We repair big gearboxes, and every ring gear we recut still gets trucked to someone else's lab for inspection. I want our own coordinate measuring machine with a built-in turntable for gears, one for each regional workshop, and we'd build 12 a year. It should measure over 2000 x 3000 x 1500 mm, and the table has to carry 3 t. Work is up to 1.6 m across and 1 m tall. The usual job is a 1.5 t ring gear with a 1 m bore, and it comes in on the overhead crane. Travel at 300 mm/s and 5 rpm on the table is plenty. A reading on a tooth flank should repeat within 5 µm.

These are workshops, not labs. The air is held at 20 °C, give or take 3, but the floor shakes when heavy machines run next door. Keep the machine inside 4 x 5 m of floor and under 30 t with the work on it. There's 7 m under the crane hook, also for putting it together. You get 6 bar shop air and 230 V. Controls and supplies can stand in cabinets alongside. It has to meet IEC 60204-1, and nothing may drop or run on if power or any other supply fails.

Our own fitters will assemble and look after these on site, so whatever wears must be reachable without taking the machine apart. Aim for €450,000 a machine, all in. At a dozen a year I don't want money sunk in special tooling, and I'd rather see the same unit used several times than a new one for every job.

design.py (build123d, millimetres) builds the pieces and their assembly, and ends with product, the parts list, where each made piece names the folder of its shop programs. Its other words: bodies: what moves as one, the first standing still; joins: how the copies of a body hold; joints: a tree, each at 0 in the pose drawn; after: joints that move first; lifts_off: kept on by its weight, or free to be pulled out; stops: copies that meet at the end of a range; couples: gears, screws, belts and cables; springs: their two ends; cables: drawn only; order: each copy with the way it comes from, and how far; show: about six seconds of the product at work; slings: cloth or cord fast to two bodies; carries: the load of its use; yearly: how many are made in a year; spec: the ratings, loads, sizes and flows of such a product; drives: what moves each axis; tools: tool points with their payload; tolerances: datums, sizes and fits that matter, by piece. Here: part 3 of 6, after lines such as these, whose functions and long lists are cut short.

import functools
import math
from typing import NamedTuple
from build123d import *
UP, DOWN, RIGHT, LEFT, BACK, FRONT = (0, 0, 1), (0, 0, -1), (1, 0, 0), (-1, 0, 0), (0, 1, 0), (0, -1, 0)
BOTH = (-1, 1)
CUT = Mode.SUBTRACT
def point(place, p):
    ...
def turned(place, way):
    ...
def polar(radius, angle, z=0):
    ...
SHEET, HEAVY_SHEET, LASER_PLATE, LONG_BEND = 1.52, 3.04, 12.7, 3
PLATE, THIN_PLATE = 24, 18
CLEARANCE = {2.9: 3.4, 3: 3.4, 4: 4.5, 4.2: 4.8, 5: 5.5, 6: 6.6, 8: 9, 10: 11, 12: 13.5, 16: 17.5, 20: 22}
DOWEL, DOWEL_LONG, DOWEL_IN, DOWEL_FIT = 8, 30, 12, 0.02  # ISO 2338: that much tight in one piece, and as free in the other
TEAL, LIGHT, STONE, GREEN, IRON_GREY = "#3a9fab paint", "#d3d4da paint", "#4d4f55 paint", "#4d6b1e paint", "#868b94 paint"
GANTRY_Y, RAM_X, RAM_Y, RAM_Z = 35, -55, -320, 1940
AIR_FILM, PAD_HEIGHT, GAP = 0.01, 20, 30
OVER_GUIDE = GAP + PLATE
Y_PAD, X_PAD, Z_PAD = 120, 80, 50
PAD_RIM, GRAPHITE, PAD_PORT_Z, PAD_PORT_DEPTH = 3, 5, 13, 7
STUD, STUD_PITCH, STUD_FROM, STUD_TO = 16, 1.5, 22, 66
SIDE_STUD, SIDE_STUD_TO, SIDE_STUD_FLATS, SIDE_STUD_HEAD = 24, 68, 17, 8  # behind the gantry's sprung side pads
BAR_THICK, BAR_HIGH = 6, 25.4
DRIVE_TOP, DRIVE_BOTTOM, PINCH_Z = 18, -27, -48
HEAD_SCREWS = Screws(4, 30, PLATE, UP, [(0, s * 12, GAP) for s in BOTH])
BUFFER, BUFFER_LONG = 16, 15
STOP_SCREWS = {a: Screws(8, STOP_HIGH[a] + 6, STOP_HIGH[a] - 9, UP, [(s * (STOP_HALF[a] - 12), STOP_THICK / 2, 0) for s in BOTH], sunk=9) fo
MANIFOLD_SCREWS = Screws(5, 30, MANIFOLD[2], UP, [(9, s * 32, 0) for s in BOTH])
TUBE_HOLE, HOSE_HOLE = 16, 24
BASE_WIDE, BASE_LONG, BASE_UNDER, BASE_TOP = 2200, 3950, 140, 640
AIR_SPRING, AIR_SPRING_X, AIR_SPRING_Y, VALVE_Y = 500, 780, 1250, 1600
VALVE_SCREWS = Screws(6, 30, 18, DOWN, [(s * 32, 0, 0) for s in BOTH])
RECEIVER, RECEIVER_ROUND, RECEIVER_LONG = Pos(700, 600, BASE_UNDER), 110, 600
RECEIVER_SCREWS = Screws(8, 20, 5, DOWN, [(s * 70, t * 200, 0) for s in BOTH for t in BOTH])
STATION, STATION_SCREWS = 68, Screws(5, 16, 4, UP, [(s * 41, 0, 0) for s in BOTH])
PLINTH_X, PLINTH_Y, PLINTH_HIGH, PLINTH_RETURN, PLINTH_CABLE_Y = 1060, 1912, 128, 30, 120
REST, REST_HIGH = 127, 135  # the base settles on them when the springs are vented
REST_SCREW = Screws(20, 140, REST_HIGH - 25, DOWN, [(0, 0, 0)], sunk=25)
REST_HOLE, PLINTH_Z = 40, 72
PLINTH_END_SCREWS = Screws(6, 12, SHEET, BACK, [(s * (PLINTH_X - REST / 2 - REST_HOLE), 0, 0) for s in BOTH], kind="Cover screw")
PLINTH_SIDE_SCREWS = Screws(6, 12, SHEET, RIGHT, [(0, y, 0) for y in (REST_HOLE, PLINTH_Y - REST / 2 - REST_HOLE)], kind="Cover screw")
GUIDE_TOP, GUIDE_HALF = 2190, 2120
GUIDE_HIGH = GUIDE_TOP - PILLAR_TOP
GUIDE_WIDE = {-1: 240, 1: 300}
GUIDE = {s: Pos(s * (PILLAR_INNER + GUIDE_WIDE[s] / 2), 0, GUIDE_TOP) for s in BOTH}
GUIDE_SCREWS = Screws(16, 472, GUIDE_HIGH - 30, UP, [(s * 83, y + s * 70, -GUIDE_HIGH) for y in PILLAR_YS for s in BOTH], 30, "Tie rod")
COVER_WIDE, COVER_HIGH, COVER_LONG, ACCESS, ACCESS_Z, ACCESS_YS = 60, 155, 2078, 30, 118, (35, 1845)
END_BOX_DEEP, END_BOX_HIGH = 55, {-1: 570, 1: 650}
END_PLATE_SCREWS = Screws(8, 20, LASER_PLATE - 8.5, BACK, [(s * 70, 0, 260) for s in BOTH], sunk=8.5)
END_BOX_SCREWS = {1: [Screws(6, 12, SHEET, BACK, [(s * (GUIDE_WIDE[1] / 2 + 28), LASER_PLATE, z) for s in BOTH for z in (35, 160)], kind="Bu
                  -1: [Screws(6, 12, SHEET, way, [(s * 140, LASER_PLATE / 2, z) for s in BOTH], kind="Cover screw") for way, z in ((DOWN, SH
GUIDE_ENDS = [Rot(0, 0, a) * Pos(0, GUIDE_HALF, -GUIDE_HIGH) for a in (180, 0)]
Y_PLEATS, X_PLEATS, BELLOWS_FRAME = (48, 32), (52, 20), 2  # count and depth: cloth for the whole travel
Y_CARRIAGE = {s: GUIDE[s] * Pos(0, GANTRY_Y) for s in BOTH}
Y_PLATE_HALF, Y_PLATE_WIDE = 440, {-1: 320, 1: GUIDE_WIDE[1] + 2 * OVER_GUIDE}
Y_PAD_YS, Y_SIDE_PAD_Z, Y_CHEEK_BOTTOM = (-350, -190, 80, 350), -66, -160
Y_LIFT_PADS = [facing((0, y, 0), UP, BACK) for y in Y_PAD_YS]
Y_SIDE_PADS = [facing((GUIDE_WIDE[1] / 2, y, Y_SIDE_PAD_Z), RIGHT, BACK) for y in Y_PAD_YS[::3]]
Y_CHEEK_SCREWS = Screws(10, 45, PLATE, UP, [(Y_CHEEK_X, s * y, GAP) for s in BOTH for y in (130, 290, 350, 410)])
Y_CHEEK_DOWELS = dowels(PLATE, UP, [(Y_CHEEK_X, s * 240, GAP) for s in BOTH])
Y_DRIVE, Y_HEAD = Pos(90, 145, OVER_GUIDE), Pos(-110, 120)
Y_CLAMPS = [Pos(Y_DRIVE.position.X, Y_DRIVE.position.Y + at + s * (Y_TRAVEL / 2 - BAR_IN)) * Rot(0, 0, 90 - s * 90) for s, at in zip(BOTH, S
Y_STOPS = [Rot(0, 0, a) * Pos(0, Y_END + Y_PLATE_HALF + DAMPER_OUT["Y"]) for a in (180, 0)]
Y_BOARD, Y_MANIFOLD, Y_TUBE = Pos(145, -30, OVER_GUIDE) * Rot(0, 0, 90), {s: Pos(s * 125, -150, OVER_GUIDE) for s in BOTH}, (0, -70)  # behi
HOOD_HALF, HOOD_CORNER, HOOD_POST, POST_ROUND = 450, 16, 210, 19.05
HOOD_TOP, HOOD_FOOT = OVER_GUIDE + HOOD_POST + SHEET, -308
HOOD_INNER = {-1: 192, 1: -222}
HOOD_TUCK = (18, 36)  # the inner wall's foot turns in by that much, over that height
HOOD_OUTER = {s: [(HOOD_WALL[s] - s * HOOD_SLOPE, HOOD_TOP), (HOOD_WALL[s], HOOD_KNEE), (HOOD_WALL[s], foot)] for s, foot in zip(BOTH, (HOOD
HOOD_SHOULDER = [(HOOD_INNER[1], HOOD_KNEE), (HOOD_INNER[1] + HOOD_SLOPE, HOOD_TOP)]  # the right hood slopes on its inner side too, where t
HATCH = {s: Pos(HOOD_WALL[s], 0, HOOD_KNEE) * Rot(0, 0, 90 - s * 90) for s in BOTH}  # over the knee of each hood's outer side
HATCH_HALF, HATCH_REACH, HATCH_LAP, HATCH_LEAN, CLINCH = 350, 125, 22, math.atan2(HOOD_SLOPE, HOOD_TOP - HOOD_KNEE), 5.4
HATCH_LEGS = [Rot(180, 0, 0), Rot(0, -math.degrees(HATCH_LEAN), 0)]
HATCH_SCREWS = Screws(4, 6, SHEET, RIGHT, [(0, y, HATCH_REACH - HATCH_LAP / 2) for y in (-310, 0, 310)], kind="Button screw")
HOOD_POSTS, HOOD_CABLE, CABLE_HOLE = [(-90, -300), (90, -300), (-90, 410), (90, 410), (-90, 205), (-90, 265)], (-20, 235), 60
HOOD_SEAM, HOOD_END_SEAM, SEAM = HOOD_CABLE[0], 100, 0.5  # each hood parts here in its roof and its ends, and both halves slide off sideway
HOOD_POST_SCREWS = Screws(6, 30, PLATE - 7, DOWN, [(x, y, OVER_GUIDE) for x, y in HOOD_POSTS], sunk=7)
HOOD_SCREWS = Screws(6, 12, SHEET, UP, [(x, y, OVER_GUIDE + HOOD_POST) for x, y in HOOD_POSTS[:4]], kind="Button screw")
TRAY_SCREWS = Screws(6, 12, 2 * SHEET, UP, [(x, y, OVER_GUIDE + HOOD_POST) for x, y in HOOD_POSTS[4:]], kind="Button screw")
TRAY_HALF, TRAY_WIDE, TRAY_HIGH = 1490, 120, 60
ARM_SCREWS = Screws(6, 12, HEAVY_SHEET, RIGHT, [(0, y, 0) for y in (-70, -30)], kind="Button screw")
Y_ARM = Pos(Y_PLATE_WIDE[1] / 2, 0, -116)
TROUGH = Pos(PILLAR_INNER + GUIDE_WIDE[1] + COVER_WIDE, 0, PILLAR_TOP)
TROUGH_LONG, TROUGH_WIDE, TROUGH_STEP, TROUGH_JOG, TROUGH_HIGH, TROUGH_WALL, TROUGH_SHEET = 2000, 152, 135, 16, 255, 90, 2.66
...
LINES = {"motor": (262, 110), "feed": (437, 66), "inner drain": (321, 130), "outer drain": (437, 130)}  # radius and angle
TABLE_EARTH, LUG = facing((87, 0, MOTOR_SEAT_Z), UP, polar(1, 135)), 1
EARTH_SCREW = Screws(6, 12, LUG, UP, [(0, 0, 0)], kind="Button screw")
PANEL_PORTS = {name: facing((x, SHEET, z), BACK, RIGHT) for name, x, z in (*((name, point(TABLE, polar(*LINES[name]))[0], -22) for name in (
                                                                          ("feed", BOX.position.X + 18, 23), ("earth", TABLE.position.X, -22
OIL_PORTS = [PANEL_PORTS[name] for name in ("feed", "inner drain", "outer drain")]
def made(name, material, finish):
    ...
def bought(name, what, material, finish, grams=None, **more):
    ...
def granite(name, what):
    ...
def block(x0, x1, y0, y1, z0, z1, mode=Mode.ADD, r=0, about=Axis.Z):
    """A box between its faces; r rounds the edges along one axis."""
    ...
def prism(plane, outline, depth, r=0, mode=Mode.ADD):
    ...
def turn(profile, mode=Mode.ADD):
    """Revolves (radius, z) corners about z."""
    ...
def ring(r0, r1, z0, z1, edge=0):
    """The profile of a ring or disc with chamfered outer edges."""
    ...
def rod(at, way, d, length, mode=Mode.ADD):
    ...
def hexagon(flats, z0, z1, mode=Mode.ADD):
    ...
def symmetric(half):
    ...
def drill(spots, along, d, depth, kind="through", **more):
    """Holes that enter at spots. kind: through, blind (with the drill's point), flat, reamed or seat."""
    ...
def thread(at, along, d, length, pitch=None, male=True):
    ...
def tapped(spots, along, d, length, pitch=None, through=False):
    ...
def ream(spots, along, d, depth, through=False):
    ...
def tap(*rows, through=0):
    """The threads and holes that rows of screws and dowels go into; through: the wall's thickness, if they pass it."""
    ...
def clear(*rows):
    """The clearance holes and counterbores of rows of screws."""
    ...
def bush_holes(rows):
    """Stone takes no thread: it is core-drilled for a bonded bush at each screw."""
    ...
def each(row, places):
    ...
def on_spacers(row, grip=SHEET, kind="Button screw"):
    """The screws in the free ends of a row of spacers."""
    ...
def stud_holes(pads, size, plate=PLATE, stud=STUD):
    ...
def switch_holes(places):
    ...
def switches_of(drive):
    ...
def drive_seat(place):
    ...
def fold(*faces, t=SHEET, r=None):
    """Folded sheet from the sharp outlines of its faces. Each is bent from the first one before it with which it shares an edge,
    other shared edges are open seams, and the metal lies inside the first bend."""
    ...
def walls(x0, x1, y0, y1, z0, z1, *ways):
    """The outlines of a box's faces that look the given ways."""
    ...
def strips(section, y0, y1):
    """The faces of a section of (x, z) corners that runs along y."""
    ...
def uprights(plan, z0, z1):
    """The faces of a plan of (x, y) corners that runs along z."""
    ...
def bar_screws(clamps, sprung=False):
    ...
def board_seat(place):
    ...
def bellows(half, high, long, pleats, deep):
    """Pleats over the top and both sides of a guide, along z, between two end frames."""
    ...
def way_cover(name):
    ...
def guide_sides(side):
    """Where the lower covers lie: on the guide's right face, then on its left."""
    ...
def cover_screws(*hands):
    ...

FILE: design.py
def guide_bushes(side):
    rows = [*bar_screws(Y_CLAMPS), *each(STOP_SCREWS["Y"], Y_STOPS), *each(END_PLATE_SCREWS, GUIDE_ENDS), *each(cover_screws(*BOTH), guide_sides(side))]
    if side > 0:
        rows += [*each(TROUGH_SPACERS, [GUIDE[side].inverse() * TROUGH * run for run in TROUGH_RUNS.values()]), SENSOR_SCREW.moved(GUIDE[side].inverse() * SENSORS["Y"])]
    return rows


def guide_beam(side):
    with BuildPart() as part:
        block(-GUIDE_WIDE[side] / 2, GUIDE_WIDE[side] / 2, -GUIDE_HALF, GUIDE_HALF, -GUIDE_HIGH, 0)
        chamfer(part.edges().filter_by(Axis.Y).group_by(Axis.Z)[-1], 3)
        for s in BOTH:  # room for the end boxes' lower flanges
            block(-GUIDE_WIDE[side], GUIDE_WIDE[side], s * COVER_LONG, s * GUIDE_HALF, -GUIDE_HIGH, 4 - GUIDE_HIGH, CUT)
        clear(GUIDE_SCREWS)
        bush_holes(guide_bushes(side))
    return part.part


@granite("Left guide beam", "guide beam 240 x 470")
def make_left_guide_beam():
    return guide_beam(-1)


@granite("Right guide beam", "guide beam 300 x 470")
def make_right_guide_beam():
    return guide_beam(1)


@bought("Air isolator", "membrane air isolator 500 x 140, 100 kN at 6 bar, push-in port", "steel", "#1f6fc0 paint", 54000)
def make_air_isolator():
    r = AIR_SPRING / 2
    with BuildPart() as part:
        turn([(0, 0), (r - 10, 0), (r - 10, 95), (r, 95), (r, 120), (r - 30, 120), (r - 30, 126), (r - 8, 126), (r - 8, BASE_UNDER), (0, BASE_UNDER)])
    return part.part


@bought("Levelling valve", "mechanical levelling valve for air isolators, push-in ports", "aluminium", "aluminium", 450)
def make_levelling_valve():
    with BuildPart() as part:
        block(-42, 42, -20, 20, -VALVE_SCREWS.grip, 0, r=4)
        block(-20, 20, -20, 20, -80, 0)
        rod((0, 0, 0), DOWN, 10, BASE_UNDER)
        clear(VALVE_SCREWS)
    return part.part


@bought("Air receiver", "air receiver 5 l, 16 bar, with feet and push-in port", "stainless steel", "stainless steel", 3600)
def make_air_receiver():
    with BuildPart() as part:
        rod((0, -RECEIVER_LONG / 2, -RECEIVER_ROUND / 2 - 8), BACK, RECEIVER_ROUND, RECEIVER_LONG)
        fillet(part.edges().filter_by(GeomType.CIRCLE), 35)
        for _, y, _ in RECEIVER_SCREWS.at[:2]:
            block(-84, 84, y - 15, y + 15, -RECEIVER_SCREWS.grip, 0, r=5)
            block(-25, 25, y - 15, y + 15, -20, 0)
        clear(RECEIVER_SCREWS)
    return part.part


@bought("Stop station", "emergency stop button in its box, two normally closed contacts, 24 V 3 A, keyed M12 socket", "PA6", "#e6c619 plastic", 190)
def make_stop_station():
    half = STATION / 2
    with BuildPart() as part:
        block(-half - 14, half + 14, -10, 10, 0, STATION_SCREWS.grip, r=5)
        block(-half, half, -half, half, 0, 53, r=6)
        turn([(0, 53), (15, 53), (15, 63), (11, 65), (11, 71), (20, 73), (20, 81), (14, 86), (0, 87)])
        rod((0, 0, 15), FRONT, 13, half + 12)
        clear(STATION_SCREWS)
    return part.part


@made("Rest block", "mild steel S235", "blackened steel")
def make_rest_block():
    z = PLINTH_Z - BASE_UNDER
    with BuildPart() as part:
        block(-REST / 2, REST / 2, -REST / 2, REST / 2, -REST_HIGH, 0, r=4)
        clear(REST_SCREW)
        tap(PLINTH_SIDE_SCREWS._replace(at=[(REST / 2, s * REST_HOLE, z) for s in BOTH]), PLINTH_END_SCREWS._replace(at=[(-REST_HOLE, REST / 2, z)]))
    return part.part


def plinth_end():
    half = PLINTH_X - PLINTH_RETURN - 2
    block(-half, half, 0, SHEET, -PLINTH_HIGH / 2, PLINTH_HIGH / 2)
    clear(PLINTH_END_SCREWS)


@made("Plinth end", "steel DC01", TEAL)
def make_plinth_end():
    with BuildPart() as part:
        plinth_end()
    return part.part


@made("Supply panel", "steel DC01", TEAL)
def make_supply_panel():
    with BuildPart() as part:
        plinth_end()
        socket_seat(PANEL_PORTS["motor"])
        drill([place.position for place in OIL_PORTS], FRONT, COUPLING + 0.5, SHEET)
        drill([PANEL_PORTS["earth"].position], FRONT, CLEARANCE[EARTH_SCREW.size], SHEET)
    return part.part


@made("Plinth side", "steel DC01", TEAL)
def make_plinth_side():
    with BuildPart() as part:
        fold(*walls(-PLINTH_RETURN, SHEET, 1, PLINTH_Y + SHEET, -PLINTH_HIGH / 2, PLINTH_HIGH / 2, RIGHT, BACK))
        drill([(0, PLINTH_CABLE_Y, 0)], RIGHT, 40, SHEET)
        clear(PLINTH_SIDE_SCREWS)
    return part.part


def lower_cover(hand, trough=False):
    """Its top carries the bellows; the key reaches its screws through the two holes in its face."""
    with BuildPart() as part:
        fold(*strips([(1, 0), (COVER_WIDE, 0), (COVER_WIDE, COVER_HIGH), (0, COVER_HIGH), (0, ACCESS_Z - 10)], hand, hand * COVER_LONG), r=LONG_BEND)
        drill([(COVER_WIDE, hand * y, ACCESS_Z) for y in ACCESS_YS], LEFT, ACCESS, SHEET)
        clear(cover_screws(hand))
        if trough:
            drill(TROUGH_SCREWS.moved(Pos(COVER_WIDE, 0) * TROUGH_RUNS[hand]).at, LEFT, 18, SHEET)
    return part.part


@made("Lower cover A", "steel DC01", TEAL)
def make_lower_cover_a():
    return lower_cover(-1)


@made("Lower cover B", "steel DC01", TEAL)
def make_lower_cover_b():
    return lower_cover(1)


@made("Outer cover front", "steel DC01", TEAL)
def make_outer_cover_front():
    return lower_cover(-1, trough=True)


@made("Outer cover rear", "steel DC01", TEAL)
def make_outer_cover_rear():
    return lower_cover(1, trough=True)


def end_plate(side):
    half, rim = GUIDE_WIDE[side] / 2 + COVER_WIDE - 4, 4 if side > 0 else SHEET
    with BuildPart() as part:
        block(-half, half, 0, LASER_PLATE, rim, END_BOX_HIGH[side] - rim, r=4, about=Axis.Y)
        clear(END_PLATE_SCREWS)
        tap(*END_BOX_SCREWS[side], through=LASER_PLATE * (side > 0))
    return part.part


@made("Left end plate", "aluminium 6061-T6", "aluminium")
def make_left_end_plate():
    return end_plate(-1)


@made("Right end plate", "aluminium 6061-T6", "aluminium")
def make_right_end_plate():
    return end_plate(1)


def end_box(side):
    half, face = GUIDE_WIDE[side] / 2 + COVER_WIDE, LASER_PLATE + SHEET + 2 * (side < 0)
    with BuildPart() as part:
        fold(*walls(-half, half, face - END_BOX_DEEP, face, 0, END_BOX_HIGH[side], BACK, UP, DOWN, LEFT, RIGHT))
        clear(*END_BOX_SCREWS[side])
    return part.part


@made("Left end box", "steel DC01", TEAL)
def make_left_end_box():
    return end_box(-1)


@made("Right end box", "steel DC01", TEAL)
def make_right_end_box():
    return end_box(1)


def y_bellows(side, end):
    return bellows(GUIDE_WIDE[side] / 2 + COVER_WIDE - 8, END_BOX_HIGH[side] - COVER_HIGH - 6, GUIDE_HALF - HOOD_HALF - end * GANTRY_Y, *Y_PLEATS)


@way_cover("Left front bellows")
def make_left_front_bellows():
    return y_bellows(-1, -1)


@way_cover("Left rear bellows")
def make_left_rear_bellows():
    return y_bellows(-1, 1)


@way_cover("Right front bellows")
def make_right_front_bellows():
    return y_bellows(1, -1)


@way_cover("Right rear bellows")
def make_right_rear_bellows():
    return y_bellows(1, 1)


# ---------------------------------------------------------------- trough, duct and fittings
def trough(*holes):
    wide = TROUGH_WIDE + TROUGH_JOG
    with BuildPart() as part:
        fold(*strips([(0, TROUGH_WALL), (0, 0), (TROUGH_WIDE, 0), (TROUGH_WIDE, TROUGH_STEP), (wide, TROUGH_STEP), (wide, TROUGH_HIGH)], -TROUGH_LONG / 2, TROUGH_LONG / 2), t=TROUGH_SHEET, r=LONG_BEND)
        clear(TROUGH_SCREWS)
        drill(TROUGH_SCREWS.moved(Pos(TROUGH_WIDE, 0)).at, LEFT, 16, TROUGH_SHEET)  # for the driver
        for x, y in holes:
            drill([(x, y + TROUGH_LONG / 2, 0)], UP, CABLE_HOLE, TROUGH_SHEET)
    return part.part


@made("Front trough", "steel DC01", TEAL)
def make_front_trough():
    return trough(TROUGH_CABLE)


@made("Rear trough", "steel DC01", TEAL)
def make_rear_trough():
    return trough()


@made("Trough end", "steel DC01", TEAL)
def make_trough_end():
    with BuildPart() as part:
        block(-TROUGH_WIDE / 2, TROUGH_WIDE / 2, 0, SHEET, 0, TROUGH_STEP - 1, r=3, about=Axis.Y)
    return part.part


@made("Trough cap", "steel DC01", TEAL)
def make_trough_cap():
    half = (TROUGH_WIDE + TROUGH_JOG) / 2
    with BuildPart() as part:
        fold(*walls(-half, half, 0, TROUGH_JOG, TROUGH_STEP, TROUGH_HIGH, BACK, LEFT, RIGHT, DOWN))
    return part.part


@made("Duct", "steel DC01", TEAL)
def make_duct():
    half = DUCT_WIDE / 2
    with BuildPart() as part:
        fold(*walls(SHEET, DUCT_DEEP, -half, half, 0, DUCT_HIGH, RIGHT, FRONT, BACK), *[walls(SHEET, 0, s * half, s * (half + DUCT_FLANGE), 0, DUCT_HIGH, LEFT)[0] for s in BOTH])
        drill([DUCT_MOUTH], LEFT, CABLE_HOLE, SHEET)
        drill(DUCT_WAYS, BACK, HOSE_HOLE, SHEET)
        clear(DUCT_SCREWS)
        for place in SOCKETS:
            socket_seat(place)
    return part.part


@made("Duct chute", "steel DC01", TEAL)
def make_duct_chute():
    """It leads the cables from the duct into the trough, and props the trough's joint."""
    half, slope = DUCT_WIDE / 2 - 8, [(8, -CHUTE_HIGH), (TROUGH_WIDE, -8)]
    with BuildPart() as part:
        fold(*strips(slope, -half, half), *[[(x, s * half, z) for x, z in (*slope, (TROUGH_WIDE, 0), (0, 0), (0, -CHUTE_HIGH))] for s in BOTH])
    return part.part


def socket_seat(place):
    with Locations(place):
        block(-SOCKET_CUTOUT[0] / 2, SOCKET_CUTOUT[0] / 2, -SOCKET_CUTOUT[1] / 2, SOCKET_CUTOUT[1] / 2, -SHEET, 0, CUT, r=2)
    tap(SOCKET_SCREWS.moved(place), through=SHEET)


@bought("Supply socket", "keyed bulkhead connector socket Han 16 B, 72 poles, 250 V 10 A", "aluminium", "grey paint", 220)
def make_supply_socket():
    x, y = SOCKET_CUTOUT[0] / 2, SOCKET_CUTOUT[1] / 2
    with BuildPart() as part:
        block(-57, 57, -22, 22, 0, SOCKET_SCREWS.grip, r=4)
        block(1 - x, x - 1, 1 - y, y - 1, -14, 28, r=4)
        block(4 - x, x - 4, 4 - y, y - 4, 14, 28, CUT, r=2)
        clear(SOCKET_SCREWS)
    return part.part


@bought("Air service unit", "air service unit G1/4: shut-off valve, two filters, gauge, 24 V solenoid valve, pressure switch, check valve, push-in outlets, the pads' one behind a regulator set to 5 bar", "aluminium", "light grey paint", 1900)
def make_air_service_unit():
    with BuildPart() as part:
        block(-70, 70, -25, 52, 0, AIR_UNIT_SCREWS.grip, r=4)
        block(-120, 120, -22, 22, AIR_UNIT_SCREWS.grip, 58, r=5)
        for x, d, long in ((40, 42, 125), (-10, 42, 125), (-62, 36, 85)):
            rod((x, 0, 32), FRONT, d, long)
        rod((-62, 0, 58), UP, 44, 18)
        rod((92, 0, 32), BACK, 28, 55)
        block(-115, -88, 22, 62, 18, 46)
        clear(AIR_UNIT_SCREWS)
    return part.part


@made("Pendant holder", "stainless steel 304", "stainless steel")
def make_pendant_holder():
    """A cradle for a slim teach unit, which is not part of the machine."""
    half, ears, deep = HOLDER_WIDE / 2, (120, 165), 24
    with BuildPart() as part:
        back = symmetric([(half, 0), (half, ears[0]), (half + 6, ears[0]), (half + 6, ears[1]), (half, ears[1]), (half, HOLDER_HIGH)])
        fold([(x, y, 0) for x, y in back], *walls(-half - 6, half + 6, *ears, 0, deep, LEFT, RIGHT), *walls(-half, half, 0, 0, 0, deep, FRONT))
        fillet([e for e in part.edges() if abs(e.length - SHEET) < 0.01 and (e.center().Y > HOLDER_HIGH - 0.1 or e.center().Z > deep - 0.1)], 8)
        clear(HOLDER_SCREWS)
    return part.part


@made("Cord saddle", "PA12", "#e4e6df plastic")
def make_cord_saddle():
    wall = SADDLE_SCREWS.grip
    with BuildPart() as part:
        with BuildSketch(Plane.XZ):
            Polygon((0, 0), (SADDLE_DRUM, 0), (SADDLE_DRUM, SADDLE_DEEP - wall), (SADDLE_R, SADDLE_DEEP - wall), (SADDLE_R, SADDLE_DEEP), (SADDLE_DRUM - wall, SADDLE_DEEP), (SADDLE_DRUM - wall, wall), (0, wall), align=None)
        revolve(axis=Axis.Z, revolution_arc=180)
        clear(SADDLE_SCREWS)
    return part.part


# ---------------------------------------------------------------- gantry
HALF_TURNS = [Rot(0, 0, 0), Rot(0, 0, 180)]


def y_plate(side):
    with BuildPart() as part:
        block(-Y_PLATE_WIDE[side] / 2, Y_PLATE_WIDE[side] / 2, -Y_PLATE_HALF, Y_PLATE_HALF, GAP, OVER_GUIDE, r=6)
        drive_seat(Y_DRIVE)
        stud_holes(Y_LIFT_PADS, Y_PAD)
        switch_holes(switches_of(Y_DRIVE))
        drill([(*Y_TUBE, OVER_GUIDE)], DOWN, TUBE_HOLE, PLATE)
        clear(HEAD_SCREWS.moved(Y_HEAD), HOOD_POST_SCREWS, *each(RISER_SCREWS, RISERS), *each(RISER_DOWELS, RISERS))
        tap(MANIFOLD_SCREWS.moved(Y_MANIFOLD[side]))
        if side > 0:
            clear(*each(Y_CHEEK_SCREWS, HALF_TURNS), *each(Y_CHEEK_DOWELS, HALF_TURNS))
            board_seat(Y_BOARD)
    return part.part


@made("Left Y plate", "aluminium 6061-T6", "aluminium")
def make_left_y_plate():
    return y_plate(-1)


@made("Right Y plate", "aluminium 6061-T6", "aluminium")
def make_right_y_plate():
    return y_plate(1)


def y_cheek(stud, *rows):
    with BuildPart() as part:
        block(Y_PLATE_WIDE[1] / 2 - PLATE, Y_PLATE_WIDE[1] / 2, 6 - Y_PLATE_HALF, Y_PLATE_HALF - 6, Y_CHEEK_BOTTOM, GAP, r=6, about=Axis.X)
        stud_holes(Y_SIDE_PADS, Y_PAD, stud=stud)
        tap(Y_CHEEK_SCREWS, Y_CHEEK_DOWELS, *rows)
    return part.part


@made("Y cheek", "aluminium 6061-T6", "aluminium")
def make_y_cheek():
    return y_cheek(STUD)


@made("Outer Y cheek", "aluminium 6061-T6", "aluminium")
def make_outer_y_cheek():
    return y_cheek(SIDE_STUD, ARM_SCREWS.moved(Y_ARM))

@made("Riser", "aluminium 6061-T6", "aluminium")
def make_riser():
    with BuildPart() as part:
        block(-RISER_THICK / 2, RISER_THICK / 2, -BEAM_DEEP / 2, BEAM_DEEP / 2, 0, RISER_HIGH, r=4, about=Axis.X)
        block(-RISER_THICK, RISER_THICK, -65, 65, 50, RISER_HIGH - 50, CUT, r=40, about=Axis.X)
        tap(RISER_SCREWS, RISER_DOWELS, BEAM_SCREWS)
        ream(BEAM_DOWEL.at, DOWN, DOWEL - DOWEL_FIT, DOWEL_LONG - DOWEL_IN + 2)
    return part.part


@made("Hood post", "aluminium 6061-T6", "aluminium")
def make_hood_post():
    with BuildPart() as part:
        rod((0, 0, 0), UP, POST_ROUND, HOOD_POST)
        for z, way in ((0, UP), (HOOD_POST, DOWN)):
            tapped([(0, 0, z)], way, 6, 16)
    return part.part


def clear_guide(side):
    half = GUIDE_WIDE[side] / 2 + 12
    block(-half, half, -2 * HOOD_HALF, 2 * HOOD_HALF, 2 * HOOD_FOOT, OVER_GUIDE, CUT, r=5, about=Axis.Y)


def hood_wrap(side):
    inner, seam = HOOD_INNER[side], side * HOOD_END_SEAM
    wall = [(inner + side * HOOD_TUCK[0], HOOD_FOOT), (inner, HOOD_FOOT + HOOD_TUCK[1]), *(HOOD_SHOULDER if side > 0 else [(inner, HOOD_TOP)])]
    foot, face = strips(wall[:3], -HOOD_HALF, HOOD_HALF)
    with BuildPart() as part:
        fold(face, *[[(x, s * HOOD_HALF, z) for x, z in (*wall, (seam, HOOD_TOP), (seam, HOOD_FOOT))] for s in BOTH], foot, r=HOOD_CORNER)
        clear_guide(side)
    return part.part


@made("Left hood wrap", "aluminium 5052-H32", LIGHT)
def make_left_hood_wrap():
    return hood_wrap(-1)


@made("Right hood wrap", "aluminium 5052-H32", LIGHT)
def make_right_hood_wrap():
    return hood_wrap(1)


def roof_openings(hand):
    """The riser's notch, open to the seam, half the cable hole, and the screws' holes, on one side of the seam."""
    x, y, _ = RISERS[hand > 0].position
    block(HOOD_SEAM - hand * 10, x + hand * (RISER_THICK / 2 + 2), y - BEAM_DEEP / 2 - 2, y + BEAM_DEEP / 2 + 2, HOOD_TOP - 2 * SHEET, HOOD_TOP, CUT, r=2)
    drill([(*HOOD_CABLE, HOOD_TOP)], DOWN, CABLE_HOLE, SHEET)
    clear(*[row._replace(at=at) for row in (HOOD_SCREWS, TRAY_SCREWS) if (at := [p for p in row.at if (p[0] - HOOD_SEAM) * hand > 0])])


@made("Left hood roof", "aluminium 5052-H32", LIGHT)
def make_left_hood_roof():
    inner, half = HOOD_INNER[-1] - SHEET, HOOD_HALF - SHEET
    with BuildPart() as part:
        block(inner, HOOD_SEAM, -half, half, HOOD_TOP - SHEET, HOOD_TOP)
        fillet([e for e in part.edges().filter_by(Axis.Z) if abs(e.center().X - inner) < 0.01], HOOD_CORNER + 0.5)
        roof_openings(1)
    return part.part


@made("Right hood roof", "aluminium 5052-H32", LIGHT)
def make_right_hood_roof():
    half, (knee, eaves) = HOOD_HALF - SHEET, (Vector(x, 0, z) for x, z in HOOD_SHOULDER)
    up = (eaves - knee).normalized()
    shoulder = symmetric([(half - HOOD_CORNER, SHEET), (half, HOOD_CORNER / up.X), (half, (eaves - knee).length)])
    with BuildPart() as part:
        fold(*strips([(HOOD_SEAM, HOOD_TOP), HOOD_SHOULDER[1]], -half, half), [knee + up * run + Vector(0, y, 0) for y, run in shoulder])
        roof_openings(-1)
    return part.part


def hood_end(side):
    seam = side * (HOOD_END_SEAM + SEAM)
    with BuildPart() as part:
        prism(Plane.XZ.offset(-SHEET / 2), [(seam, HOOD_TOP), *HOOD_OUTER[side], (seam, HOOD_OUTER[side][-1][1])], SHEET)
        clear_guide(side)
    return part.part


@made("Left hood end", "aluminium 5052-H32", LIGHT)
def make_left_hood_end():
    return hood_end(-1)


@made("Right hood end", "aluminium 5052-H32", LIGHT)
def make_right_hood_end():
    return hood_end(1)


def hood_lid(side):
    half = HOOD_HALF - SHEET
    with BuildPart() as part:
        fold(*strips([(HOOD_SEAM + side * SEAM, HOOD_TOP), *HOOD_OUTER[side]], -half, half))
        roof_openings(side)
        for place in (HATCH[side] * way for way in HATCH_LEGS):
            with Locations(place):
                block(-5, 5, HATCH_LAP - HATCH_HALF, HATCH_HALF - HATCH_LAP, -2, HATCH_REACH - HATCH_LAP, CUT)
            drill(HATCH_SCREWS.moved(place * Pos(SHEET, 0)).at, turned(place, LEFT), CLINCH, 3 * SHEET)
    return part.part


@made("Hood hatch", "aluminium 5052-H32", LIGHT)
def make_hood_hatch():
    """Belt, motor, board and manifold are reached through it; for the pads' studs the hood's halves slide off."""
    low, high = (point(way, (SHEET, 0, HATCH_REACH))[::2] for way in HATCH_LEGS)
    with BuildPart() as part:
        fold(*strips([low, (SHEET, SHEET * math.tan(HATCH_LEAN / 2)), high], -HATCH_HALF, HATCH_HALF))
        for row in each(HATCH_SCREWS.moved(Pos(-SHEET, 0)), HATCH_LEGS):
            drill(row.at, row.way, CLEARANCE[row.size], 3 * SHEET)
    return part.part


@made("Left hood lid", "aluminium 5052-H32", LIGHT)
def make_left_hood_lid():
    return hood_lid(-1)


@made("Right hood lid", "aluminium 5052-H32", LIGHT)
def make_right_hood_lid():
    return hood_lid(1)


TRAY = Pos(0, GANTRY_Y + HOOD_CABLE[1], GUIDE_TOP + HOOD_TOP)


@made("Chain tray", "steel DC01", "dark grey paint")
def make_chain_tray():
    with BuildPart() as part:
        fold(*walls(-TRAY_HALF, TRAY_HALF, -TRAY_WIDE / 2, TRAY_WIDE / 2, 0, TRAY_HIGH, DOWN, FRONT, BACK), r=4.5)
        for place in (TRAY.inverse() * Y_CARRIAGE[s] for s in BOTH):
            drill([point(place, (*HOOD_CABLE, HOOD_TOP))], UP, CABLE_HOLE, SHEET)
            clear(TRAY_SCREWS.moved(place))
    return part.part


BEAM_SEATS = [BEAM.inverse() * Y_CARRIAGE[s] * riser for s in BOTH for riser in RISERS]
BEAM_BUSHES = [*bar_screws(X_CLAMPS), *each(STOP_SCREWS["X"], X_STOPS), *each(BEAM_END_SCREWS, BEAM_END_PLACES), *each(RAIL_SCREWS, RAILS), *each(BEAM_DOWEL, BEAM_SEATS), SENSOR_SCREW.moved(BEAM.inverse() * SENSORS["X"])]


@granite("Cross beam", "cross beam 280 x 350")
def make_cross_beam():
    with BuildPart() as part:
        block(*BEAM_ENDS, BEAM_FRONT, BEAM_BACK, 0, BEAM_HIGH)
        chamfer(part.edges().filter_by(Axis.X), 3)
        clear(*each(BEAM_SCREWS, BEAM_SEATS))
        bush_holes(BEAM_BUSHES)
    return part.part


@made("Bellows rail", "steel DC01", IRON_GREY)
def make_bellows_rail():
    """Its tabs lie under the beam; ledge and lip pass through the carriage below the air pads."""
    reach, wide = RAIL_TAB
    with BuildPart() as part:
        fold(*strips([(0.5, -SHEET), (RAIL_LEDGE, -SHEET), (RAIL_LEDGE, RAIL_LIP)], -RAIL_LONG / 2, RAIL_LONG / 2))
        for _, y, _ in RAIL_SCREWS.at:
            block(-reach, 10, y - wide / 2, y + wide / 2, -SHEET, 0, r=5)
        clear(RAIL_SCREWS)
    return part.part


@made("Beam end plate", "steel DC01", TEAL)
def make_beam_end_plate():
    half = X_BELLOWS_WIDE / 2 + 11
    with BuildPart() as part:
        fold(*walls(SHEET - 22, SHEET, -half, half, -8, X_BELLOWS_TOP + 10, RIGHT, UP, DOWN, FRONT, BACK))
        clear(BEAM_END_SCREWS)
    return part.part


def x_bellows(long):
    return bellows(X_BELLOWS_WIDE / 2, X_BELLOWS_TOP, long - WING_HALF, *X_PLEATS)


@way_cover("Left X bellows")
def make_left_x_bellows():
    return x_bellows(RAM_X - BEAM_ENDS[0])


@way_cover("Right X bellows")
def make_right_x_bellows():
    return x_bellows(BEAM_ENDS[1] - RAM_X)


# ---------------------------------------------------------------- X carriage, ram guide and tower
MAIN_WAY, FRONT_WAY, REAR_WAY = (60, 432), (85, 129), (100, -PAD_PORT_Z)  # tubes and leads pass here to the ram guide, the brake and the bottom pads


@made("Main plate", "aluminium 6061-T6", "aluminium")
def make_main_plate():
    """The cable loop dips past its low right shoulder."""
    half = [*X_OUTLINE, (X_HALF, X_TOP), (110, 440)]
    with BuildPart() as part:
        prism(Plane.XZ.offset(-MAIN_BACK), [*half, (110, 495), (76, 495), (76, 615), (-110, 615), *symmetric(half)[len(half):]], PLATE, r=10)
        drive_seat(Z_DRIVE)
        with Locations(Z_BRAKE):
            block(-BRAKE[0] / 2 - 3, BRAKE[0] / 2 + 3, -BRAKE[1] / 2 - 3, BRAKE[1] / 2 + 3, -PLATE, 0, CUT, r=9)
        stud_holes(X_FRONT_PADS, X_PAD)
        stud_holes(Z_REAR_PADS, Z_PAD)
        switch_holes(Z_SWITCHES)
        drill([(MAIN_WAY[0], MAIN_BACK, MAIN_WAY[1])], FRONT, TUBE_HOLE, PLATE)
        clear(TOP_SCREWS, TOP_DOWELS, BOTTOM_SCREWS[0], BOTTOM_DOWELS[0], CHEEK_SCREWS, CHEEK_DOWELS, HEAD_SCREWS.moved(Z_HEAD))
        tap(BRAKE_SCREWS.moved(Z_BRAKE), *[row._replace(at=row.at[:2]) for row in WING_SPACERS.values()])
    return part.part


@made("X top plate", "aluminium 6061-T6", "aluminium")
def make_x_top_plate():
    with BuildPart() as part:
        block(-X_HALF, X_HALF, MAIN_BACK, X_BACK, X_TOP - PLATE, X_TOP, r=4)
        drive_seat(X_DRIVE)
        stud_holes(X_TOP_PADS, X_PAD)
        switch_holes(switches_of(X_DRIVE))
        board_seat(X_BOARD)
        drill([(*X_TUBE, X_TOP), (*FRONT_WAY, X_TOP)], DOWN, TUBE_HOLE, PLATE)
        clear(REAR_SCREWS, REAR_DOWELS, HEAD_SCREWS.moved(X_HEAD))
        tap(TOP_SCREWS, TOP_DOWELS, MANIFOLD_SCREWS.moved(X_MANIFOLD))
    return part.part


@made("X rear plate", "aluminium 6061-T6", "aluminium")
def make_x_rear_plate():
    with BuildPart() as part:
        prism(Plane.XZ.offset(-X_BACK), symmetric([*X_OUTLINE, (X_HALF, X_TOP - PLATE)]), PLATE, r=10)
        block(-100, 100, BEAM_BACK, X_BACK, 20, 170, CUT, r=40, about=Axis.Y)
        stud_holes(X_REAR_PADS, X_PAD)
        drill([(REAR_WAY[0], X_BACK, REAR_WAY[1])], FRONT, TUBE_HOLE, PLATE)
        clear(BOTTOM_SCREWS[1], BOTTOM_DOWELS[1])
        tap(REAR_SCREWS, REAR_DOWELS, REAR_SPACERS, *each(POST_SCREWS, POSTS[2:]), *[row._replace(at=row.at[2:]) for row in WING_SPACERS.values()])
    return part.part


@made("X bottom plate", "aluminium 6061-T6", "aluminium")
def make_x_bottom_plate():
    with BuildPart() as part:
        block(-115, 115, MAIN_BACK, X_BACK - PLATE, -OVER_GUIDE, -GAP, r=4)
        stud_holes(X_BOTTOM_PADS, X_PAD)
        tap(*BOTTOM_SCREWS, *BOTTOM_DOWELS, BELLY_SPACERS)
    return part.part


@made("Z cheek", "aluminium 6061-T6", "aluminium")
def make_z_cheek():
    with BuildPart() as part:
        block(Z_INNER, Z_OUTER, -Z_INNER, Z_INNER, -OVER_GUIDE, CHEEK_TOP, r=4, about=Axis.X)
        block(Z_INNER, Z_OUTER, -40, 40, 70, 390, CUT, r=30, about=Axis.X)
        stud_holes(Z_SIDE_PADS, Z_PAD, THIN_PLATE)
        tap(*[row._replace(at=row.at[4:], grip=CHEEK_SCREWS.grip) for row in (CHEEK_SCREWS, FRONT_SCREWS)], *[row._replace(at=row.at[2:]) for row in (CHEEK_DOWELS, FRONT_DOWELS)])
        tapped([(CHEEK_X, 0, CHEEK_TOP)], DOWN, 5, 12)
    return part.part


@made("Z front plate", "aluminium 6061-T6", "aluminium")
def make_z_front_plate():
    with BuildPart() as part:
        block(-Z_OUTER, Z_OUTER, -Z_OUTER, -Z_INNER, -OVER_GUIDE, CHEEK_TOP, r=4, about=Axis.Y)
        stud_holes(Z_FRONT_PADS, X_PAD, THIN_PLATE)
        clear(FRONT_SCREWS, FRONT_DOWELS)
        tap(*each(POST_SCREWS, POSTS[:2]), through=THIN_PLATE)
    return part.part


@bought("Ram brake", "spring-applied rail brake for a 6 mm bar, 2000 N, held open by air over 4 bar through its 24 V valve, push-in port", "steel", "blackened steel", 1600)
def make_ram_brake():
    with BuildPart() as part:
        block(-BRAKE[0] / 2, BRAKE[0] / 2, -70, 70, 0, BRAKE_SCREWS.grip, r=5)
        block(-BRAKE[0] / 2, BRAKE[0] / 2, -BRAKE[1] / 2, BRAKE[1] / 2, 4 - OVER_GUIDE, 0, r=7)
        block(-BAR_THICK / 2 - 0.3, BAR_THICK / 2 + 0.3, -BRAKE[1], BRAKE[1], -OVER_GUIDE, DRIVE_BOTTOM, CUT)
        clear(BRAKE_SCREWS)
    return part.part


@bought("Balance regulator", "precision air regulator G1/4 with large relief flow, 0.5 to 6 bar, push-in ports", "aluminium", "light grey paint", 600)
def make_balance_regulator():
    with BuildPart() as part:
        block(-70, 70, -25, 25, 0, REGULATOR_SCREWS.grip, r=5)
        block(-28, 28, -25, 25, 0, 50, r=5)
        turn([(0, 50), (22, 50), (14, 85), (14, 90), (19, 90), (19, 108), (0, 108)])
        clear(REGULATOR_SCREWS)
    return part.part


@made("Tower post", "aluminium 6061-T6", "aluminium")
def make_tower_post():
    with BuildPart() as part:
        block(-POST / 2, POST / 2, 0, POST, POST_FROM, TOWER_HEAD)
        clear(POST_SCREWS, BRACE_SCREW.moved(Pos(0, 0, BRACE_Z)))
        tap(POST_TOP_SCREW.moved(Pos(0, 0, TOWER_HEAD)), WEB_SCREWS)
    return part.part


@made("Tower web", "aluminium 5052-H32", "aluminium")
def make_tower_web():
    with BuildPart() as part:
        block(-POST_X - POST / 2, POST_X + POST / 2, POST, POST + SHEET, WEB_FOOT, WEB_TOP, r=4, about=Axis.Y)
        clear(*each(WEB_SCREWS, [Pos(s * POST_X, 0) for s in BOTH]))
    return part.part


@made("Tower stay", "aluminium 6061-T6", "aluminium")
def make_tower_stay():
    """It lies along z; its ends are mitred to sit flat on brace and head."""
    thick, wide = STAY
    long, mitre = math.hypot(STAY_HIGH, STAY_RUN), wide / 2 * STAY_RUN / STAY_HIGH
    with BuildPart() as part:
        prism(Plane.YZ.offset(-thick / 2), [(-wide / 2, -mitre), (wide / 2, mitre), (wide / 2, long + mitre), (-wide / 2, long - mitre)], thick)
        tap(*[row.moved(Rot(STAY_LEAN, 0, 0) * Pos(Vector(row.way) * 0.01)) for row in STAY_SCREWS])
    return part.part


@made("Tower brace", "aluminium 6061-T6", "aluminium")
def make_tower_brace():
    half, bar = TOWER_HALF - SHEET, 17
    with BuildPart() as part:
        block(DOOR_X, half, -Z_OUTER, X_BACK, -LASER_PLATE / 2, LASER_PLATE / 2, r=6)
        block(DOOR_X + bar, half - bar, bar - Z_OUTER, X_BACK - bar, -LASER_PLATE, LASER_PLATE, CUT, r=7)
        tap(*each(BRACE_SCREW, POSTS), DOOR_SIDE_SCREWS, COVER_FOOT_SCREWS, through=bar)
        clear(*each(STAY_SCREWS[0], [Pos(0, 0, -BRACE_Z) * stay for stay in STAYS]))
    return part.part


@made("Tower head", "aluminium 6061-T6", "aluminium")
def make_tower_head():
    with BuildPart() as part:
        block(DOOR_X, TOWER_HALF - 3, TOWER_FRONT + 3, DOOR_Y, 0, PLATE)
        chamfer(part.edges().filter_by(Axis.Z), HEAD_CORNER)
        block(-75, 75, HEAD_WINDOW, 420, 0, PLATE, CUT, r=30)
        for wide, z in ((ROD + 2.5, 0), (28, HEAD_FORK)):
            with BuildSketch(Plane.XY.offset(z)):
                SlotCenterPoint((0, HEAD_WINDOW), (0, 0), wide)
            extrude(amount=PLATE, mode=CUT)
        tapped([(s * CHEEK_X, 0, 0) for s in BOTH], UP, 5, 12)
        clear(*each(POST_TOP_SCREW, POSTS), *each(STAY_SCREWS[1], [Pos(0, 0, -TOWER_HEAD) * stay for stay in STAYS]))
        tap(LID_SCREWS, *[row.moved(Pos(0, 0, PLATE / 2)) for row in (DOOR_SIDE_SCREWS, DOOR_BACK_SCREW)])
    return part.part


@made("Tower cover", "aluminium 5052-H32", LIGHT)
def make_tower_cover():
    with BuildPart() as part:
        fold(*uprights([(DOOR_X, TOWER_FRONT + TOWER_FLANGE), (DOOR_X, TOWER_FRONT), (TOWER_HALF, TOWER_FRONT), (TOWER_HALF, DOOR_Y), (TOWER_HALF - TOWER_FLANGE, DOOR_Y)], TOWER_FOOT, TOWER_TOP))
        for row in SEAM_SCREWS:
            drill(row.at, -Vector(row.way), CLINCH, SHEET)
        clear(COVER_FOOT_SCREWS.moved(Pos(0, 0, BRACE_Z)))
    return part.part


@made("Tower door", "aluminium 5052-H32", LIGHT)
def make_tower_door():
    """The X and Z drives, the board, the manifold and the cable loop lie behind it."""
    with BuildPart() as part:
        fold(*walls(-TOWER_HALF, TOWER_HALF - SHEET, TOWER_FRONT + SHEET, TOWER_BACK, DOOR_FOOT, TOWER_TOP - 0.5, LEFT, BACK))
        clear(*DOOR_SCREWS, *SEAM_SCREWS)
    return part.part


@made("Tower lid", "aluminium 5052-H32", LIGHT)
def make_tower_lid():
    with BuildPart() as part:
        block(-TOWER_HALF, TOWER_HALF, TOWER_FRONT, TOWER_BACK, PLATE, PLATE + SHEET, r=2)
        clear(LID_SCREWS)
    return part.part


@made("Carriage band", "aluminium 5052-H32", LIGHT)
def make_carriage_band():
    with BuildPart() as part:
        fold(*walls(-BAND_HALF, BAND_HALF, BAND_FRONT, BAND_BACK, BAND_UNDER, BAND_TOP - 3, DOWN, FRONT, BACK))
        block(-RAM / 2 - 8, RAM / 2 + 8, -RAM / 2 - 8, Z_INNER, BAND_UNDER, 0, CUT, r=4)
        drill([(0, BAND_BACK, BAND_CABLE_Z)], FRONT, CABLE_HOLE, SHEET)
        clear(on_spacers(BELLY_SPACERS), on_spacers(REAR_SPACERS))
    return part.part


def wing(side):
    """One crease runs from the knee of its outer edge to the band's foot, and the facet under it is folded back."""
    near, belly, far, lip = (side * x for x in (WING_ROOT, BELLY_HALF, WING_HALF, TOWER_HALF + 1))
    gap, top = WING_NOTCH[-1]
    notch = [(BEAM_FRONT - gap, WING_KNEE), (BEAM_FRONT - gap, top), *[(BEAM_BACK + y, z) for y, z in reversed(WING_NOTCH)]]
    flank = [(WING_CORNER, WING_KNEE), *notch, (BAND_BACK, WING_FOOT), (BAND_BACK, WING_EAVES), (WING_CORNER, WING_EAVES)]
    toe, knee, heel = Vector(near, BAND_FRONT, BAND_UNDER), Vector(far, WING_CORNER, WING_KNEE), Vector(near, WING_CORNER, BAND_UNDER)
    with BuildPart() as part:
        fold([(far, y, z) for y, z in flank],
             [(far, WING_CORNER, WING_EAVES), (near, BAND_FRONT, BAND_TOP), toe, knee],
             [(x, BAND_BACK, z) for x, z in ((far, WING_EAVES), (near, BAND_TOP), (near, BAND_UNDER), (belly, WING_FOOT), (far, WING_FOOT))],
             [(far, WING_CORNER, WING_EAVES), (far, BAND_BACK, WING_EAVES), (near, BAND_BACK, BAND_TOP), (near, BAND_FRONT, BAND_TOP)],
             *strips([(near, BAND_TOP), (lip, BAND_TOP)], BAND_FRONT, BAND_BACK),
             [toe, knee, heel])
        clear(on_spacers(WING_SPACERS[side]))
    return part.part


@made("Left wing", "aluminium 5052-H32", TEAL)
def make_left_wing():
    return wing(-1)


@made("Right wing", "aluminium 5052-H32", TEAL)
def make_right_wing():
    return wing(1)


def gusset(side):
    """It closes the corner between a wing's facet and its flank, and is welded to both: folded with the wing, it would strike the die."""
    far, lap, notch = side * WING_HALF, 2 * SHEET, [(BEAM_FRONT - y, z) for y, z in WING_NOTCH[:-1]]
    flank = [(WING_CORNER, WING_KNEE - lap), (WING_CORNER, WING_FOOT), *notch, (notch[-1][0], WING_KNEE), (WING_CORNER + 2 * lap, WING_KNEE)]
    face = [(BELLY_HALF - lap, WING_FOOT), (WING_HALF, WING_FOOT), (WING_HALF, WING_KNEE - lap), (WING_HALF - 4 * lap, WING_KNEE - lap)]
    with BuildPart() as part:
        fold([(far, y, z) for y, z in flank], [(side * x, WING_CORNER, z) for x, z in face])
        clear(on_spacers(WING_SPACERS[side]))
    return part.part


@made("Left gusset", "aluminium 5052-H32", TEAL)
def make_left_gusset():
    return gusset(-1)


@made("Right gusset", "aluminium 5052-H32", TEAL)
def make_right_gusset():
    return gusset(1)


def belly(side):
    """The sloped cheek under the beam, welded to the band."""
    z, near, far = BAND_UNDER + SHEET, side * BAND_HALF, side * (BELLY_HALF - 2)
    with BuildPart() as part:
        fold(*strips([(far, WING_FOOT), (near, z), (side * (BAND_HALF - 20), z)], WING_CORNER + 2 * SHEET, BAND_BACK - 5))
    return part.part


@made("Left belly", "aluminium 5052-H32", LIGHT)
def make_left_belly():
    return belly(-1)


@made("Right belly", "aluminium 5052-H32", LIGHT)
def make_right_belly():
    return belly(1)


# ---------------------------------------------------------------- ram and probe
RAM_BUSHES = [CAP_SCREWS, ADAPTER_SCREWS, *bar_screws(Z_CLAMPS, sprung=True), SENSOR_SCREW.moved(RAM_PLACE.inverse() * SENSORS["Z"])]


@granite("Ram", "ram 110 x 110, bored")
def make_ram():
    with BuildPart() as part:
        block(-RAM / 2, RAM / 2, -RAM / 2, RAM / 2, 0, RAM_LONG)
        chamfer(part.edges().filter_by(Axis.Z), 1.5)
        drill([(0, 0, 0)], UP, RAM_BORE, RAM_LONG)
        bush_holes(RAM_BUSHES)
    return part.part


@made("Ram cap", "aluminium 6061-T6", "aluminium")
def make_ram_cap():
    with BuildPart() as part:
        block(-Z_OUTER, Z_OUTER, 4 - Z_INNER, Z_INNER - 4, 0, THIN_PLATE, r=10)
        block(-Z_LANE - 14, 14 - Z_LANE, RAM / 2 - 3, 2 * Z_INNER, 0, THIN_PLATE, CUT, r=6)  # for the bar's clamp
        tapped([(0, 0, THIN_PLATE)], DOWN, CYLINDER_NOSE, THIN_PLATE, 1.5, through=True)
        with BuildSketch():
            SlotArc(Edge.make_line(*CAP_SLOT), 11)
        extrude(amount=THIN_PLATE, mode=CUT)
        clear(CAP_SCREWS.moved(Pos(0, 0, -RAM_LONG)))
    return part.part


BALANCER = "low-friction air cylinder, bore 40, stroke 1560, fed through its hollow rod from an M8x1 port in the self-aligning end block"


@bought("Balance cylinder", BALANCER, "aluminium", "aluminium", 1700)
def make_balance_cylinder():
    with BuildPart() as part:
        turn([(0, -CYLINDER_LONG), (CYLINDER / 2, -CYLINDER_LONG), (CYLINDER / 2, 0), (CYLINDER_NOSE / 2, 0), (CYLINDER_NOSE / 2, THIN_PLATE), (ROD / 2 + 0.05, THIN_PLATE),
              (ROD / 2 + 0.05, -15), (20, -15), (20, 10 - CYLINDER_LONG), (0, 10 - CYLINDER_LONG)])
        thread((0, 0, 0), UP, CYLINDER_NOSE, THIN_PLATE, 1.5)
    return part.part


@bought("Balance rod", BALANCER, "steel", "chrome", 600)
def make_balance_rod():
    low = 30 - CYLINDER_LONG - THIN_PLATE - BUFFER_LONG
    with BuildPart() as part:
        turn([(0, low), (19.95, low), (19.95, low + 25), (ROD / 2, low + 25), (ROD / 2, HEAD_FORK), (0, HEAD_FORK)])
        block(-9, 9, -9, ROD_PORT[1], HEAD_FORK, PLATE - 1, r=3)
        hexagon(16, -5, 0)
        tapped([ROD_PORT], FRONT, 8, 9, 1)
    return part.part


@bought("Balance valve", "hose-burst valve M8x1 with 24 V pressure switch, push-in inlet 8 and inlet-side branch 4", "aluminium", "aluminium", 120)
def make_balance_valve():
    """If its tube fails it shuts the air into the cylinder, and its switch opens the stop circuit."""
    with BuildPart() as part:
        turn([(0, -7), (4, -7), (4, 0), (6, 0), (6, 14), (0, 14)])
        thread((0, 0, 0), DOWN, 8, 7, 1)
        block(-15, 15, -20, 6, 14, BALANCE_VALVE, r=3)
    return part.part


@made("Head adapter", "aluminium 6061-T6", "dark grey paint")
def make_head_adapter():
    with BuildPart() as part:
        block(-RAM / 2 - 2, RAM / 2 + 2, -RAM / 2 - 2, RAM / 2 + 2, -ADAPTER, 0, r=3)
        drill([(0, 0, -ADAPTER)], UP, 50, ADAPTER, "seat", open=True)
        clear(ADAPTER_SCREWS)
        tap(PROBE_HEAD_SCREWS, through=ADAPTER)
    return part.part


PROBE_HEAD = "quill-mounted motorised indexing probe head, two geared servo axes of 1.7 N m with locks, 2.5 degree steps, M8 probe joint"


def head_spindle(play=0):
    return [(0, HEAD_B), (18 + play, HEAD_B), (18 + play, HEAD_B + 22 - play), (22 + play, HEAD_B + 22 - play), (22 + play, HEAD_B + 28 + play), (0, HEAD_B + 28 + play)]


@bought("Probe head", PROBE_HEAD, "aluminium", "black paint", 450)
def make_probe_head():
    flange = -ADAPTER - PROBE_HEAD_SCREWS.grip
    with BuildPart() as part:
        turn([(0, 50), (24, 50), (24.97, 49), (24.97, -ADAPTER), (40, -ADAPTER), (40, flange), (31, flange), (31, HEAD_B + 8), (32, HEAD_B + 0.2), (0, HEAD_B + 0.2)])
        turn(head_spindle(0.03), CUT)
        clear(PROBE_HEAD_SCREWS)
    return part.part


@bought("Probe head yoke", PROBE_HEAD, "aluminium", "black paint", 200)
def make_probe_head_yoke():
    half = KNUCKLE_WIDE / 2 + 0.05
    with BuildPart() as part:
        for z, r in ((HEAD_B, 32), (HEAD_A, 29)):
            with Locations((0, 0, z)):
                Sphere(r)
        split(bisect_by=Plane.XY.offset(HEAD_B), keep=Keep.BOTTOM)
        turn(head_spindle())
        block(-40, 40, -half, half, HEAD_END, HEAD_A + KNUCKLE_R + 0.5, CUT)
        rod((0, -half - 8, HEAD_A), BACK, KNUCKLE_AXLE + 0.06, 2 * half + 16, CUT)
    return part.part


@bought("Probe head knuckle", PROBE_HEAD, "aluminium", "black paint", 80)
def make_probe_head_knuckle():
    with BuildPart() as part:
        for d, long in ((2 * KNUCKLE_R, KNUCKLE_WIDE), (KNUCKLE_AXLE, KNUCKLE_WIDE + 15)):
            rod((0, -long / 2, HEAD_A), BACK, d, long)
        rod((0, 0, HEAD_END), UP, 24, HEAD_A - HEAD_END)
        tapped([(0, 0, HEAD_END)], UP, 8, 11)
    return part.part

@bought("Probe extension", "probe extension bar 20, M8", "steel", "stainless steel", 45)
def make_probe_extension():
    with BuildPart() as part:
        turn([(0, 8), (4, 8), (4, 0), (11, 0), (11, -NECK), (0, -NECK)])
        thread((0, 0, 0), UP, 8, 8)
        tapped([(0, 0, -NECK)], UP, 8, 11)
    return part.part


@bought("Scanning probe", "three-axis scanning probe with leaf springs and optical scales, M3 stylus thread", "aluminium", "black paint", 260)
def make_scanning_probe():
    long = HEAD_END - NECK - PROBE_END
    with BuildPart() as part:
        rod((0, 0, 0), DOWN, 42, long)
        fillet(part.edges().filter_by(GeomType.CIRCLE), 10)
        turn(ring(20, 21, -50, -47), CUT)
        rod((0, 0, 0), UP, 8, 8)
        thread((0, 0, 0), UP, 8, 8)
        tapped([(0, 0, -long)], UP, 3, 6)
    return part.part


@bought("Stylus", "stylus M3, 58 long, 8 mm ruby ball", "steel", "stainless steel", 5)
def make_stylus():
    with BuildPart() as part:
        turn([(0, 4), (1.5, 4), (1.5, 0), (3.5, 0), (3.5, -8), (2, -11), (2, TIP - PROBE_END), (0, TIP - PROBE_END)])
        with Locations((0, 0, TIP - PROBE_END)):
            Sphere(4)
        thread((0, 0, 0), UP, 3, 4)
    return part.part


# ---------------------------------------------------------------- rotary table
MOTOR_PILOT_RING = (COLUMN[1] + PILOT_PLAY, STATOR[0] - PILOT_PLAY)


@made("Table housing", "cast iron", IRON_GREY)
def make_table_housing():
    with BuildPart() as part:
        add(housing_casting())
        turn(ring(STATOR[0], MOTOR_SEAT_R, MOTOR_SEAT_Z, HOUSING_HIGH), CUT)
        turn(ring(*MOTOR_PILOT_RING, MOTOR_SEAT_Z, MOTOR_SEAT_Z + PILOT))
        for name, line in LINES.items():
            tapped([polar(*line)], UP, COUPLING if "drain" in name else GLAND, MOTOR_SEAT_Z if name == "motor" else HOUSING_FLOOR, 1.5, through=True)
        ream(GUIDE_PINS, DOWN, TABLE_PIN - DOWEL_FIT, TABLE_PIN_IN + 3)
        clear(HOUSING_SCREWS, RIB_SCREWS, CORNER_SCREWS, STATOR_SCREWS, COLUMN_SCREWS)
        tap(OUTER_RING_SCREWS, EARTH_SCREW.moved(TABLE_EARTH))
    return part.part


def housing_casting(stock=0):
    """A drum with two ribs, on a foot that is round in front and whose flanks run straight back. Inside lie motor seat, dam and bearing seat,
    with an oil gutter on each side of the last; the drum rises under the faceplate as a labyrinth. Stock is left on the faces that are milled."""
    top, seat, parting = HOUSING_HIGH + stock, MOTOR_SEAT_Z + stock, Plane.XY.offset(-HOUSING_STOCK)
    x, y, _ = polar(HOUSING_R, -FLANK_FLARE)
    fork, rear = (x + (at - y) * math.tan(math.radians(FLANK_FLARE)) for at in (FLANK_FORK, HOUSING_BACK))
    with BuildPart() as part:
        with BuildSketch(parting) as foot:
            with BuildLine():
                ThreePointArc((-x, y), (0, -HOUSING_R), (x, y))
                Polyline(*symmetric([(x, y), (rear, HOUSING_BACK)]))
            make_face()
            fillet(foot.vertices().group_by(Axis.Y)[-1], 10)
        extrude(amount=FLANK_TOP + HOUSING_STOCK, taper=HOUSING_DRAFT)
        prism(Plane.YZ.offset(-rear), [(-HOUSING_R, HOUSING_HIGH), (FLANK_RAMP[0], HOUSING_HIGH), (FLANK_RAMP[1], FLANK_TOP), (-HOUSING_R, FLANK_TOP)], 2 * rear, mode=CUT)
        with BuildSketch(Plane.XY.offset(FLANK_TOP)) as bay:
            Polygon(*symmetric([(fork - FLANK_WALL, FLANK_FORK), (rear - FLANK_WALL, HOUSING_BACK + 20)]), align=None)
            fillet(bay.vertices(), 12)
        extrude(amount=HOUSING_FLOOR - FLANK_TOP, taper=1.5, mode=CUT)
        fillet(part.edges().filter_by_position(Axis.Z, HOUSING_FLOOR - 0.01, HOUSING_FLOOR + 0.01).sort_by(Axis.Y)[:-1], 8)
        with BuildSketch(Plane.XZ) as drum:
            Polygon((0, 0), (DRUM_R + 7, 0), (DRUM_R + 7, HOUSING_FLOOR), (DRUM_R, HOUSING_FLOOR), (DRUM_R - DRAFT, DRUM_TOP), (0, DRUM_TOP), align=None)
            fillet(drum.vertices().sort_by_distance((DRUM_R, HOUSING_FLOOR))[0], 6)
        revolve(axis=Axis.Z)
        fillet([e for e in part.edges(Select.NEW) if e.bounding_box().min.Z > HOUSING_HIGH - 1], 3)
        for angle, r in RIBS.items():
            with BuildSketch(parting.rotated((0, 0, angle))):
                RectangleRounded(r, RIB_WIDE, 6, align=(Align.MIN, Align.CENTER))
            extrude(amount=DRUM_TOP + HOUSING_STOCK, taper=HOUSING_DRAFT)
        if not stock:
            split(bisect_by=Plane.XY)
        with BuildSketch(Plane.XZ) as room:
            Polygon((0, -stock), (HOUSING_BORE - stock / 18, -stock), (HOUSING_BORE + seat / 18, seat), (DAM[0] - DRAFT, seat), (DAM[0], top), (DAM[1], top), (DAM[1] + DRAFT, HOUSING_FLOOR),
                    (BEARING_SEAT[0] - DRAFT, HOUSING_FLOOR), (BEARING_SEAT[0], top), (BEARING_SEAT[1], top), (BEARING_SEAT[1] + DRAFT, HOUSING_FLOOR),
                    (HOUSING_RIM - 5, HOUSING_FLOOR), (HOUSING_RIM, DRUM_TOP), (0, DRUM_TOP), align=None)
            fillet([v for v in room.vertices() if abs(v.Y - HOUSING_FLOOR) < 0.01 or stock and abs(v.X - DAM[0] + DRAFT) < 0.01], 8)
        revolve(axis=Axis.Z, mode=CUT)
        with BuildSketch(Plane.XY.offset(HOUSING_FLOOR)):  # the short rib goes on inside the drum
            with Locations(RIB_SCREWS.at[0]):
                Circle(RIB_WIDE / 2)
        extrude(amount=DRUM_TOP - HOUSING_FLOOR, taper=HOUSING_DRAFT)
    return part.part


@bought("Table brake", "spring-applied face brake, 2500 N on its lining, released by oil at 40 bar", "steel", "blackened steel", 900)
def make_table_brake():
    """It stands released, 0.3 under the faceplate's rim; the two hold 1050 N m.
    It is to be ordered with a release screw, which draws the lining back against the springs while the brake goes in or out."""
    foot, lining = BRAKE_STAND + TABLE_BRAKE_SCREWS.grip, FACE_UNDER - 6
    with BuildPart() as part:
        block(-15, 15, -45, 45, BRAKE_STAND, foot, r=6)
        block(-15, 15, -28, 28, foot, lining, r=4)
        block(-9, 13, -25, 25, lining, FACE_UNDER - 0.3, r=4)
        clear(TABLE_BRAKE_SCREWS)
    return part.part


@made("Brake stand", "aluminium 6061-T6", "aluminium")
def make_brake_stand():
    """With the brake's lining drawn back, the hose off and its two screws out, it slides from under the rim with its brake."""
    with BuildPart() as part:
        block(-25, 25, -85, 85, 0, BRAKE_FOOT, r=4)
        block(-20, 20, -50, 50, 0, BRAKE_STAND, r=4)
        clear(BRAKE_STAND_SCREWS)
        tap(TABLE_BRAKE_SCREWS)
    return part.part


def table_gland(bore):
    with BuildPart() as part:
        turn([(0, -12), (GLAND / 2, -12), (GLAND / 2, 0), (14, 0), (14, 20), (10, 26), (0, 26)])
        hexagon(29, 0, 6)
        rod((0, 0, -12), UP, bore + 0.4, 38, CUT)
        thread((0, 0, 0), DOWN, GLAND, 12, 1.5)
    return part.part


@bought("Lead gland", "oil-tight cable gland M25x1.5 for 12 mm, set in thread sealant", "brass", "chrome", 60)
def make_lead_gland():
    return table_gland(12)
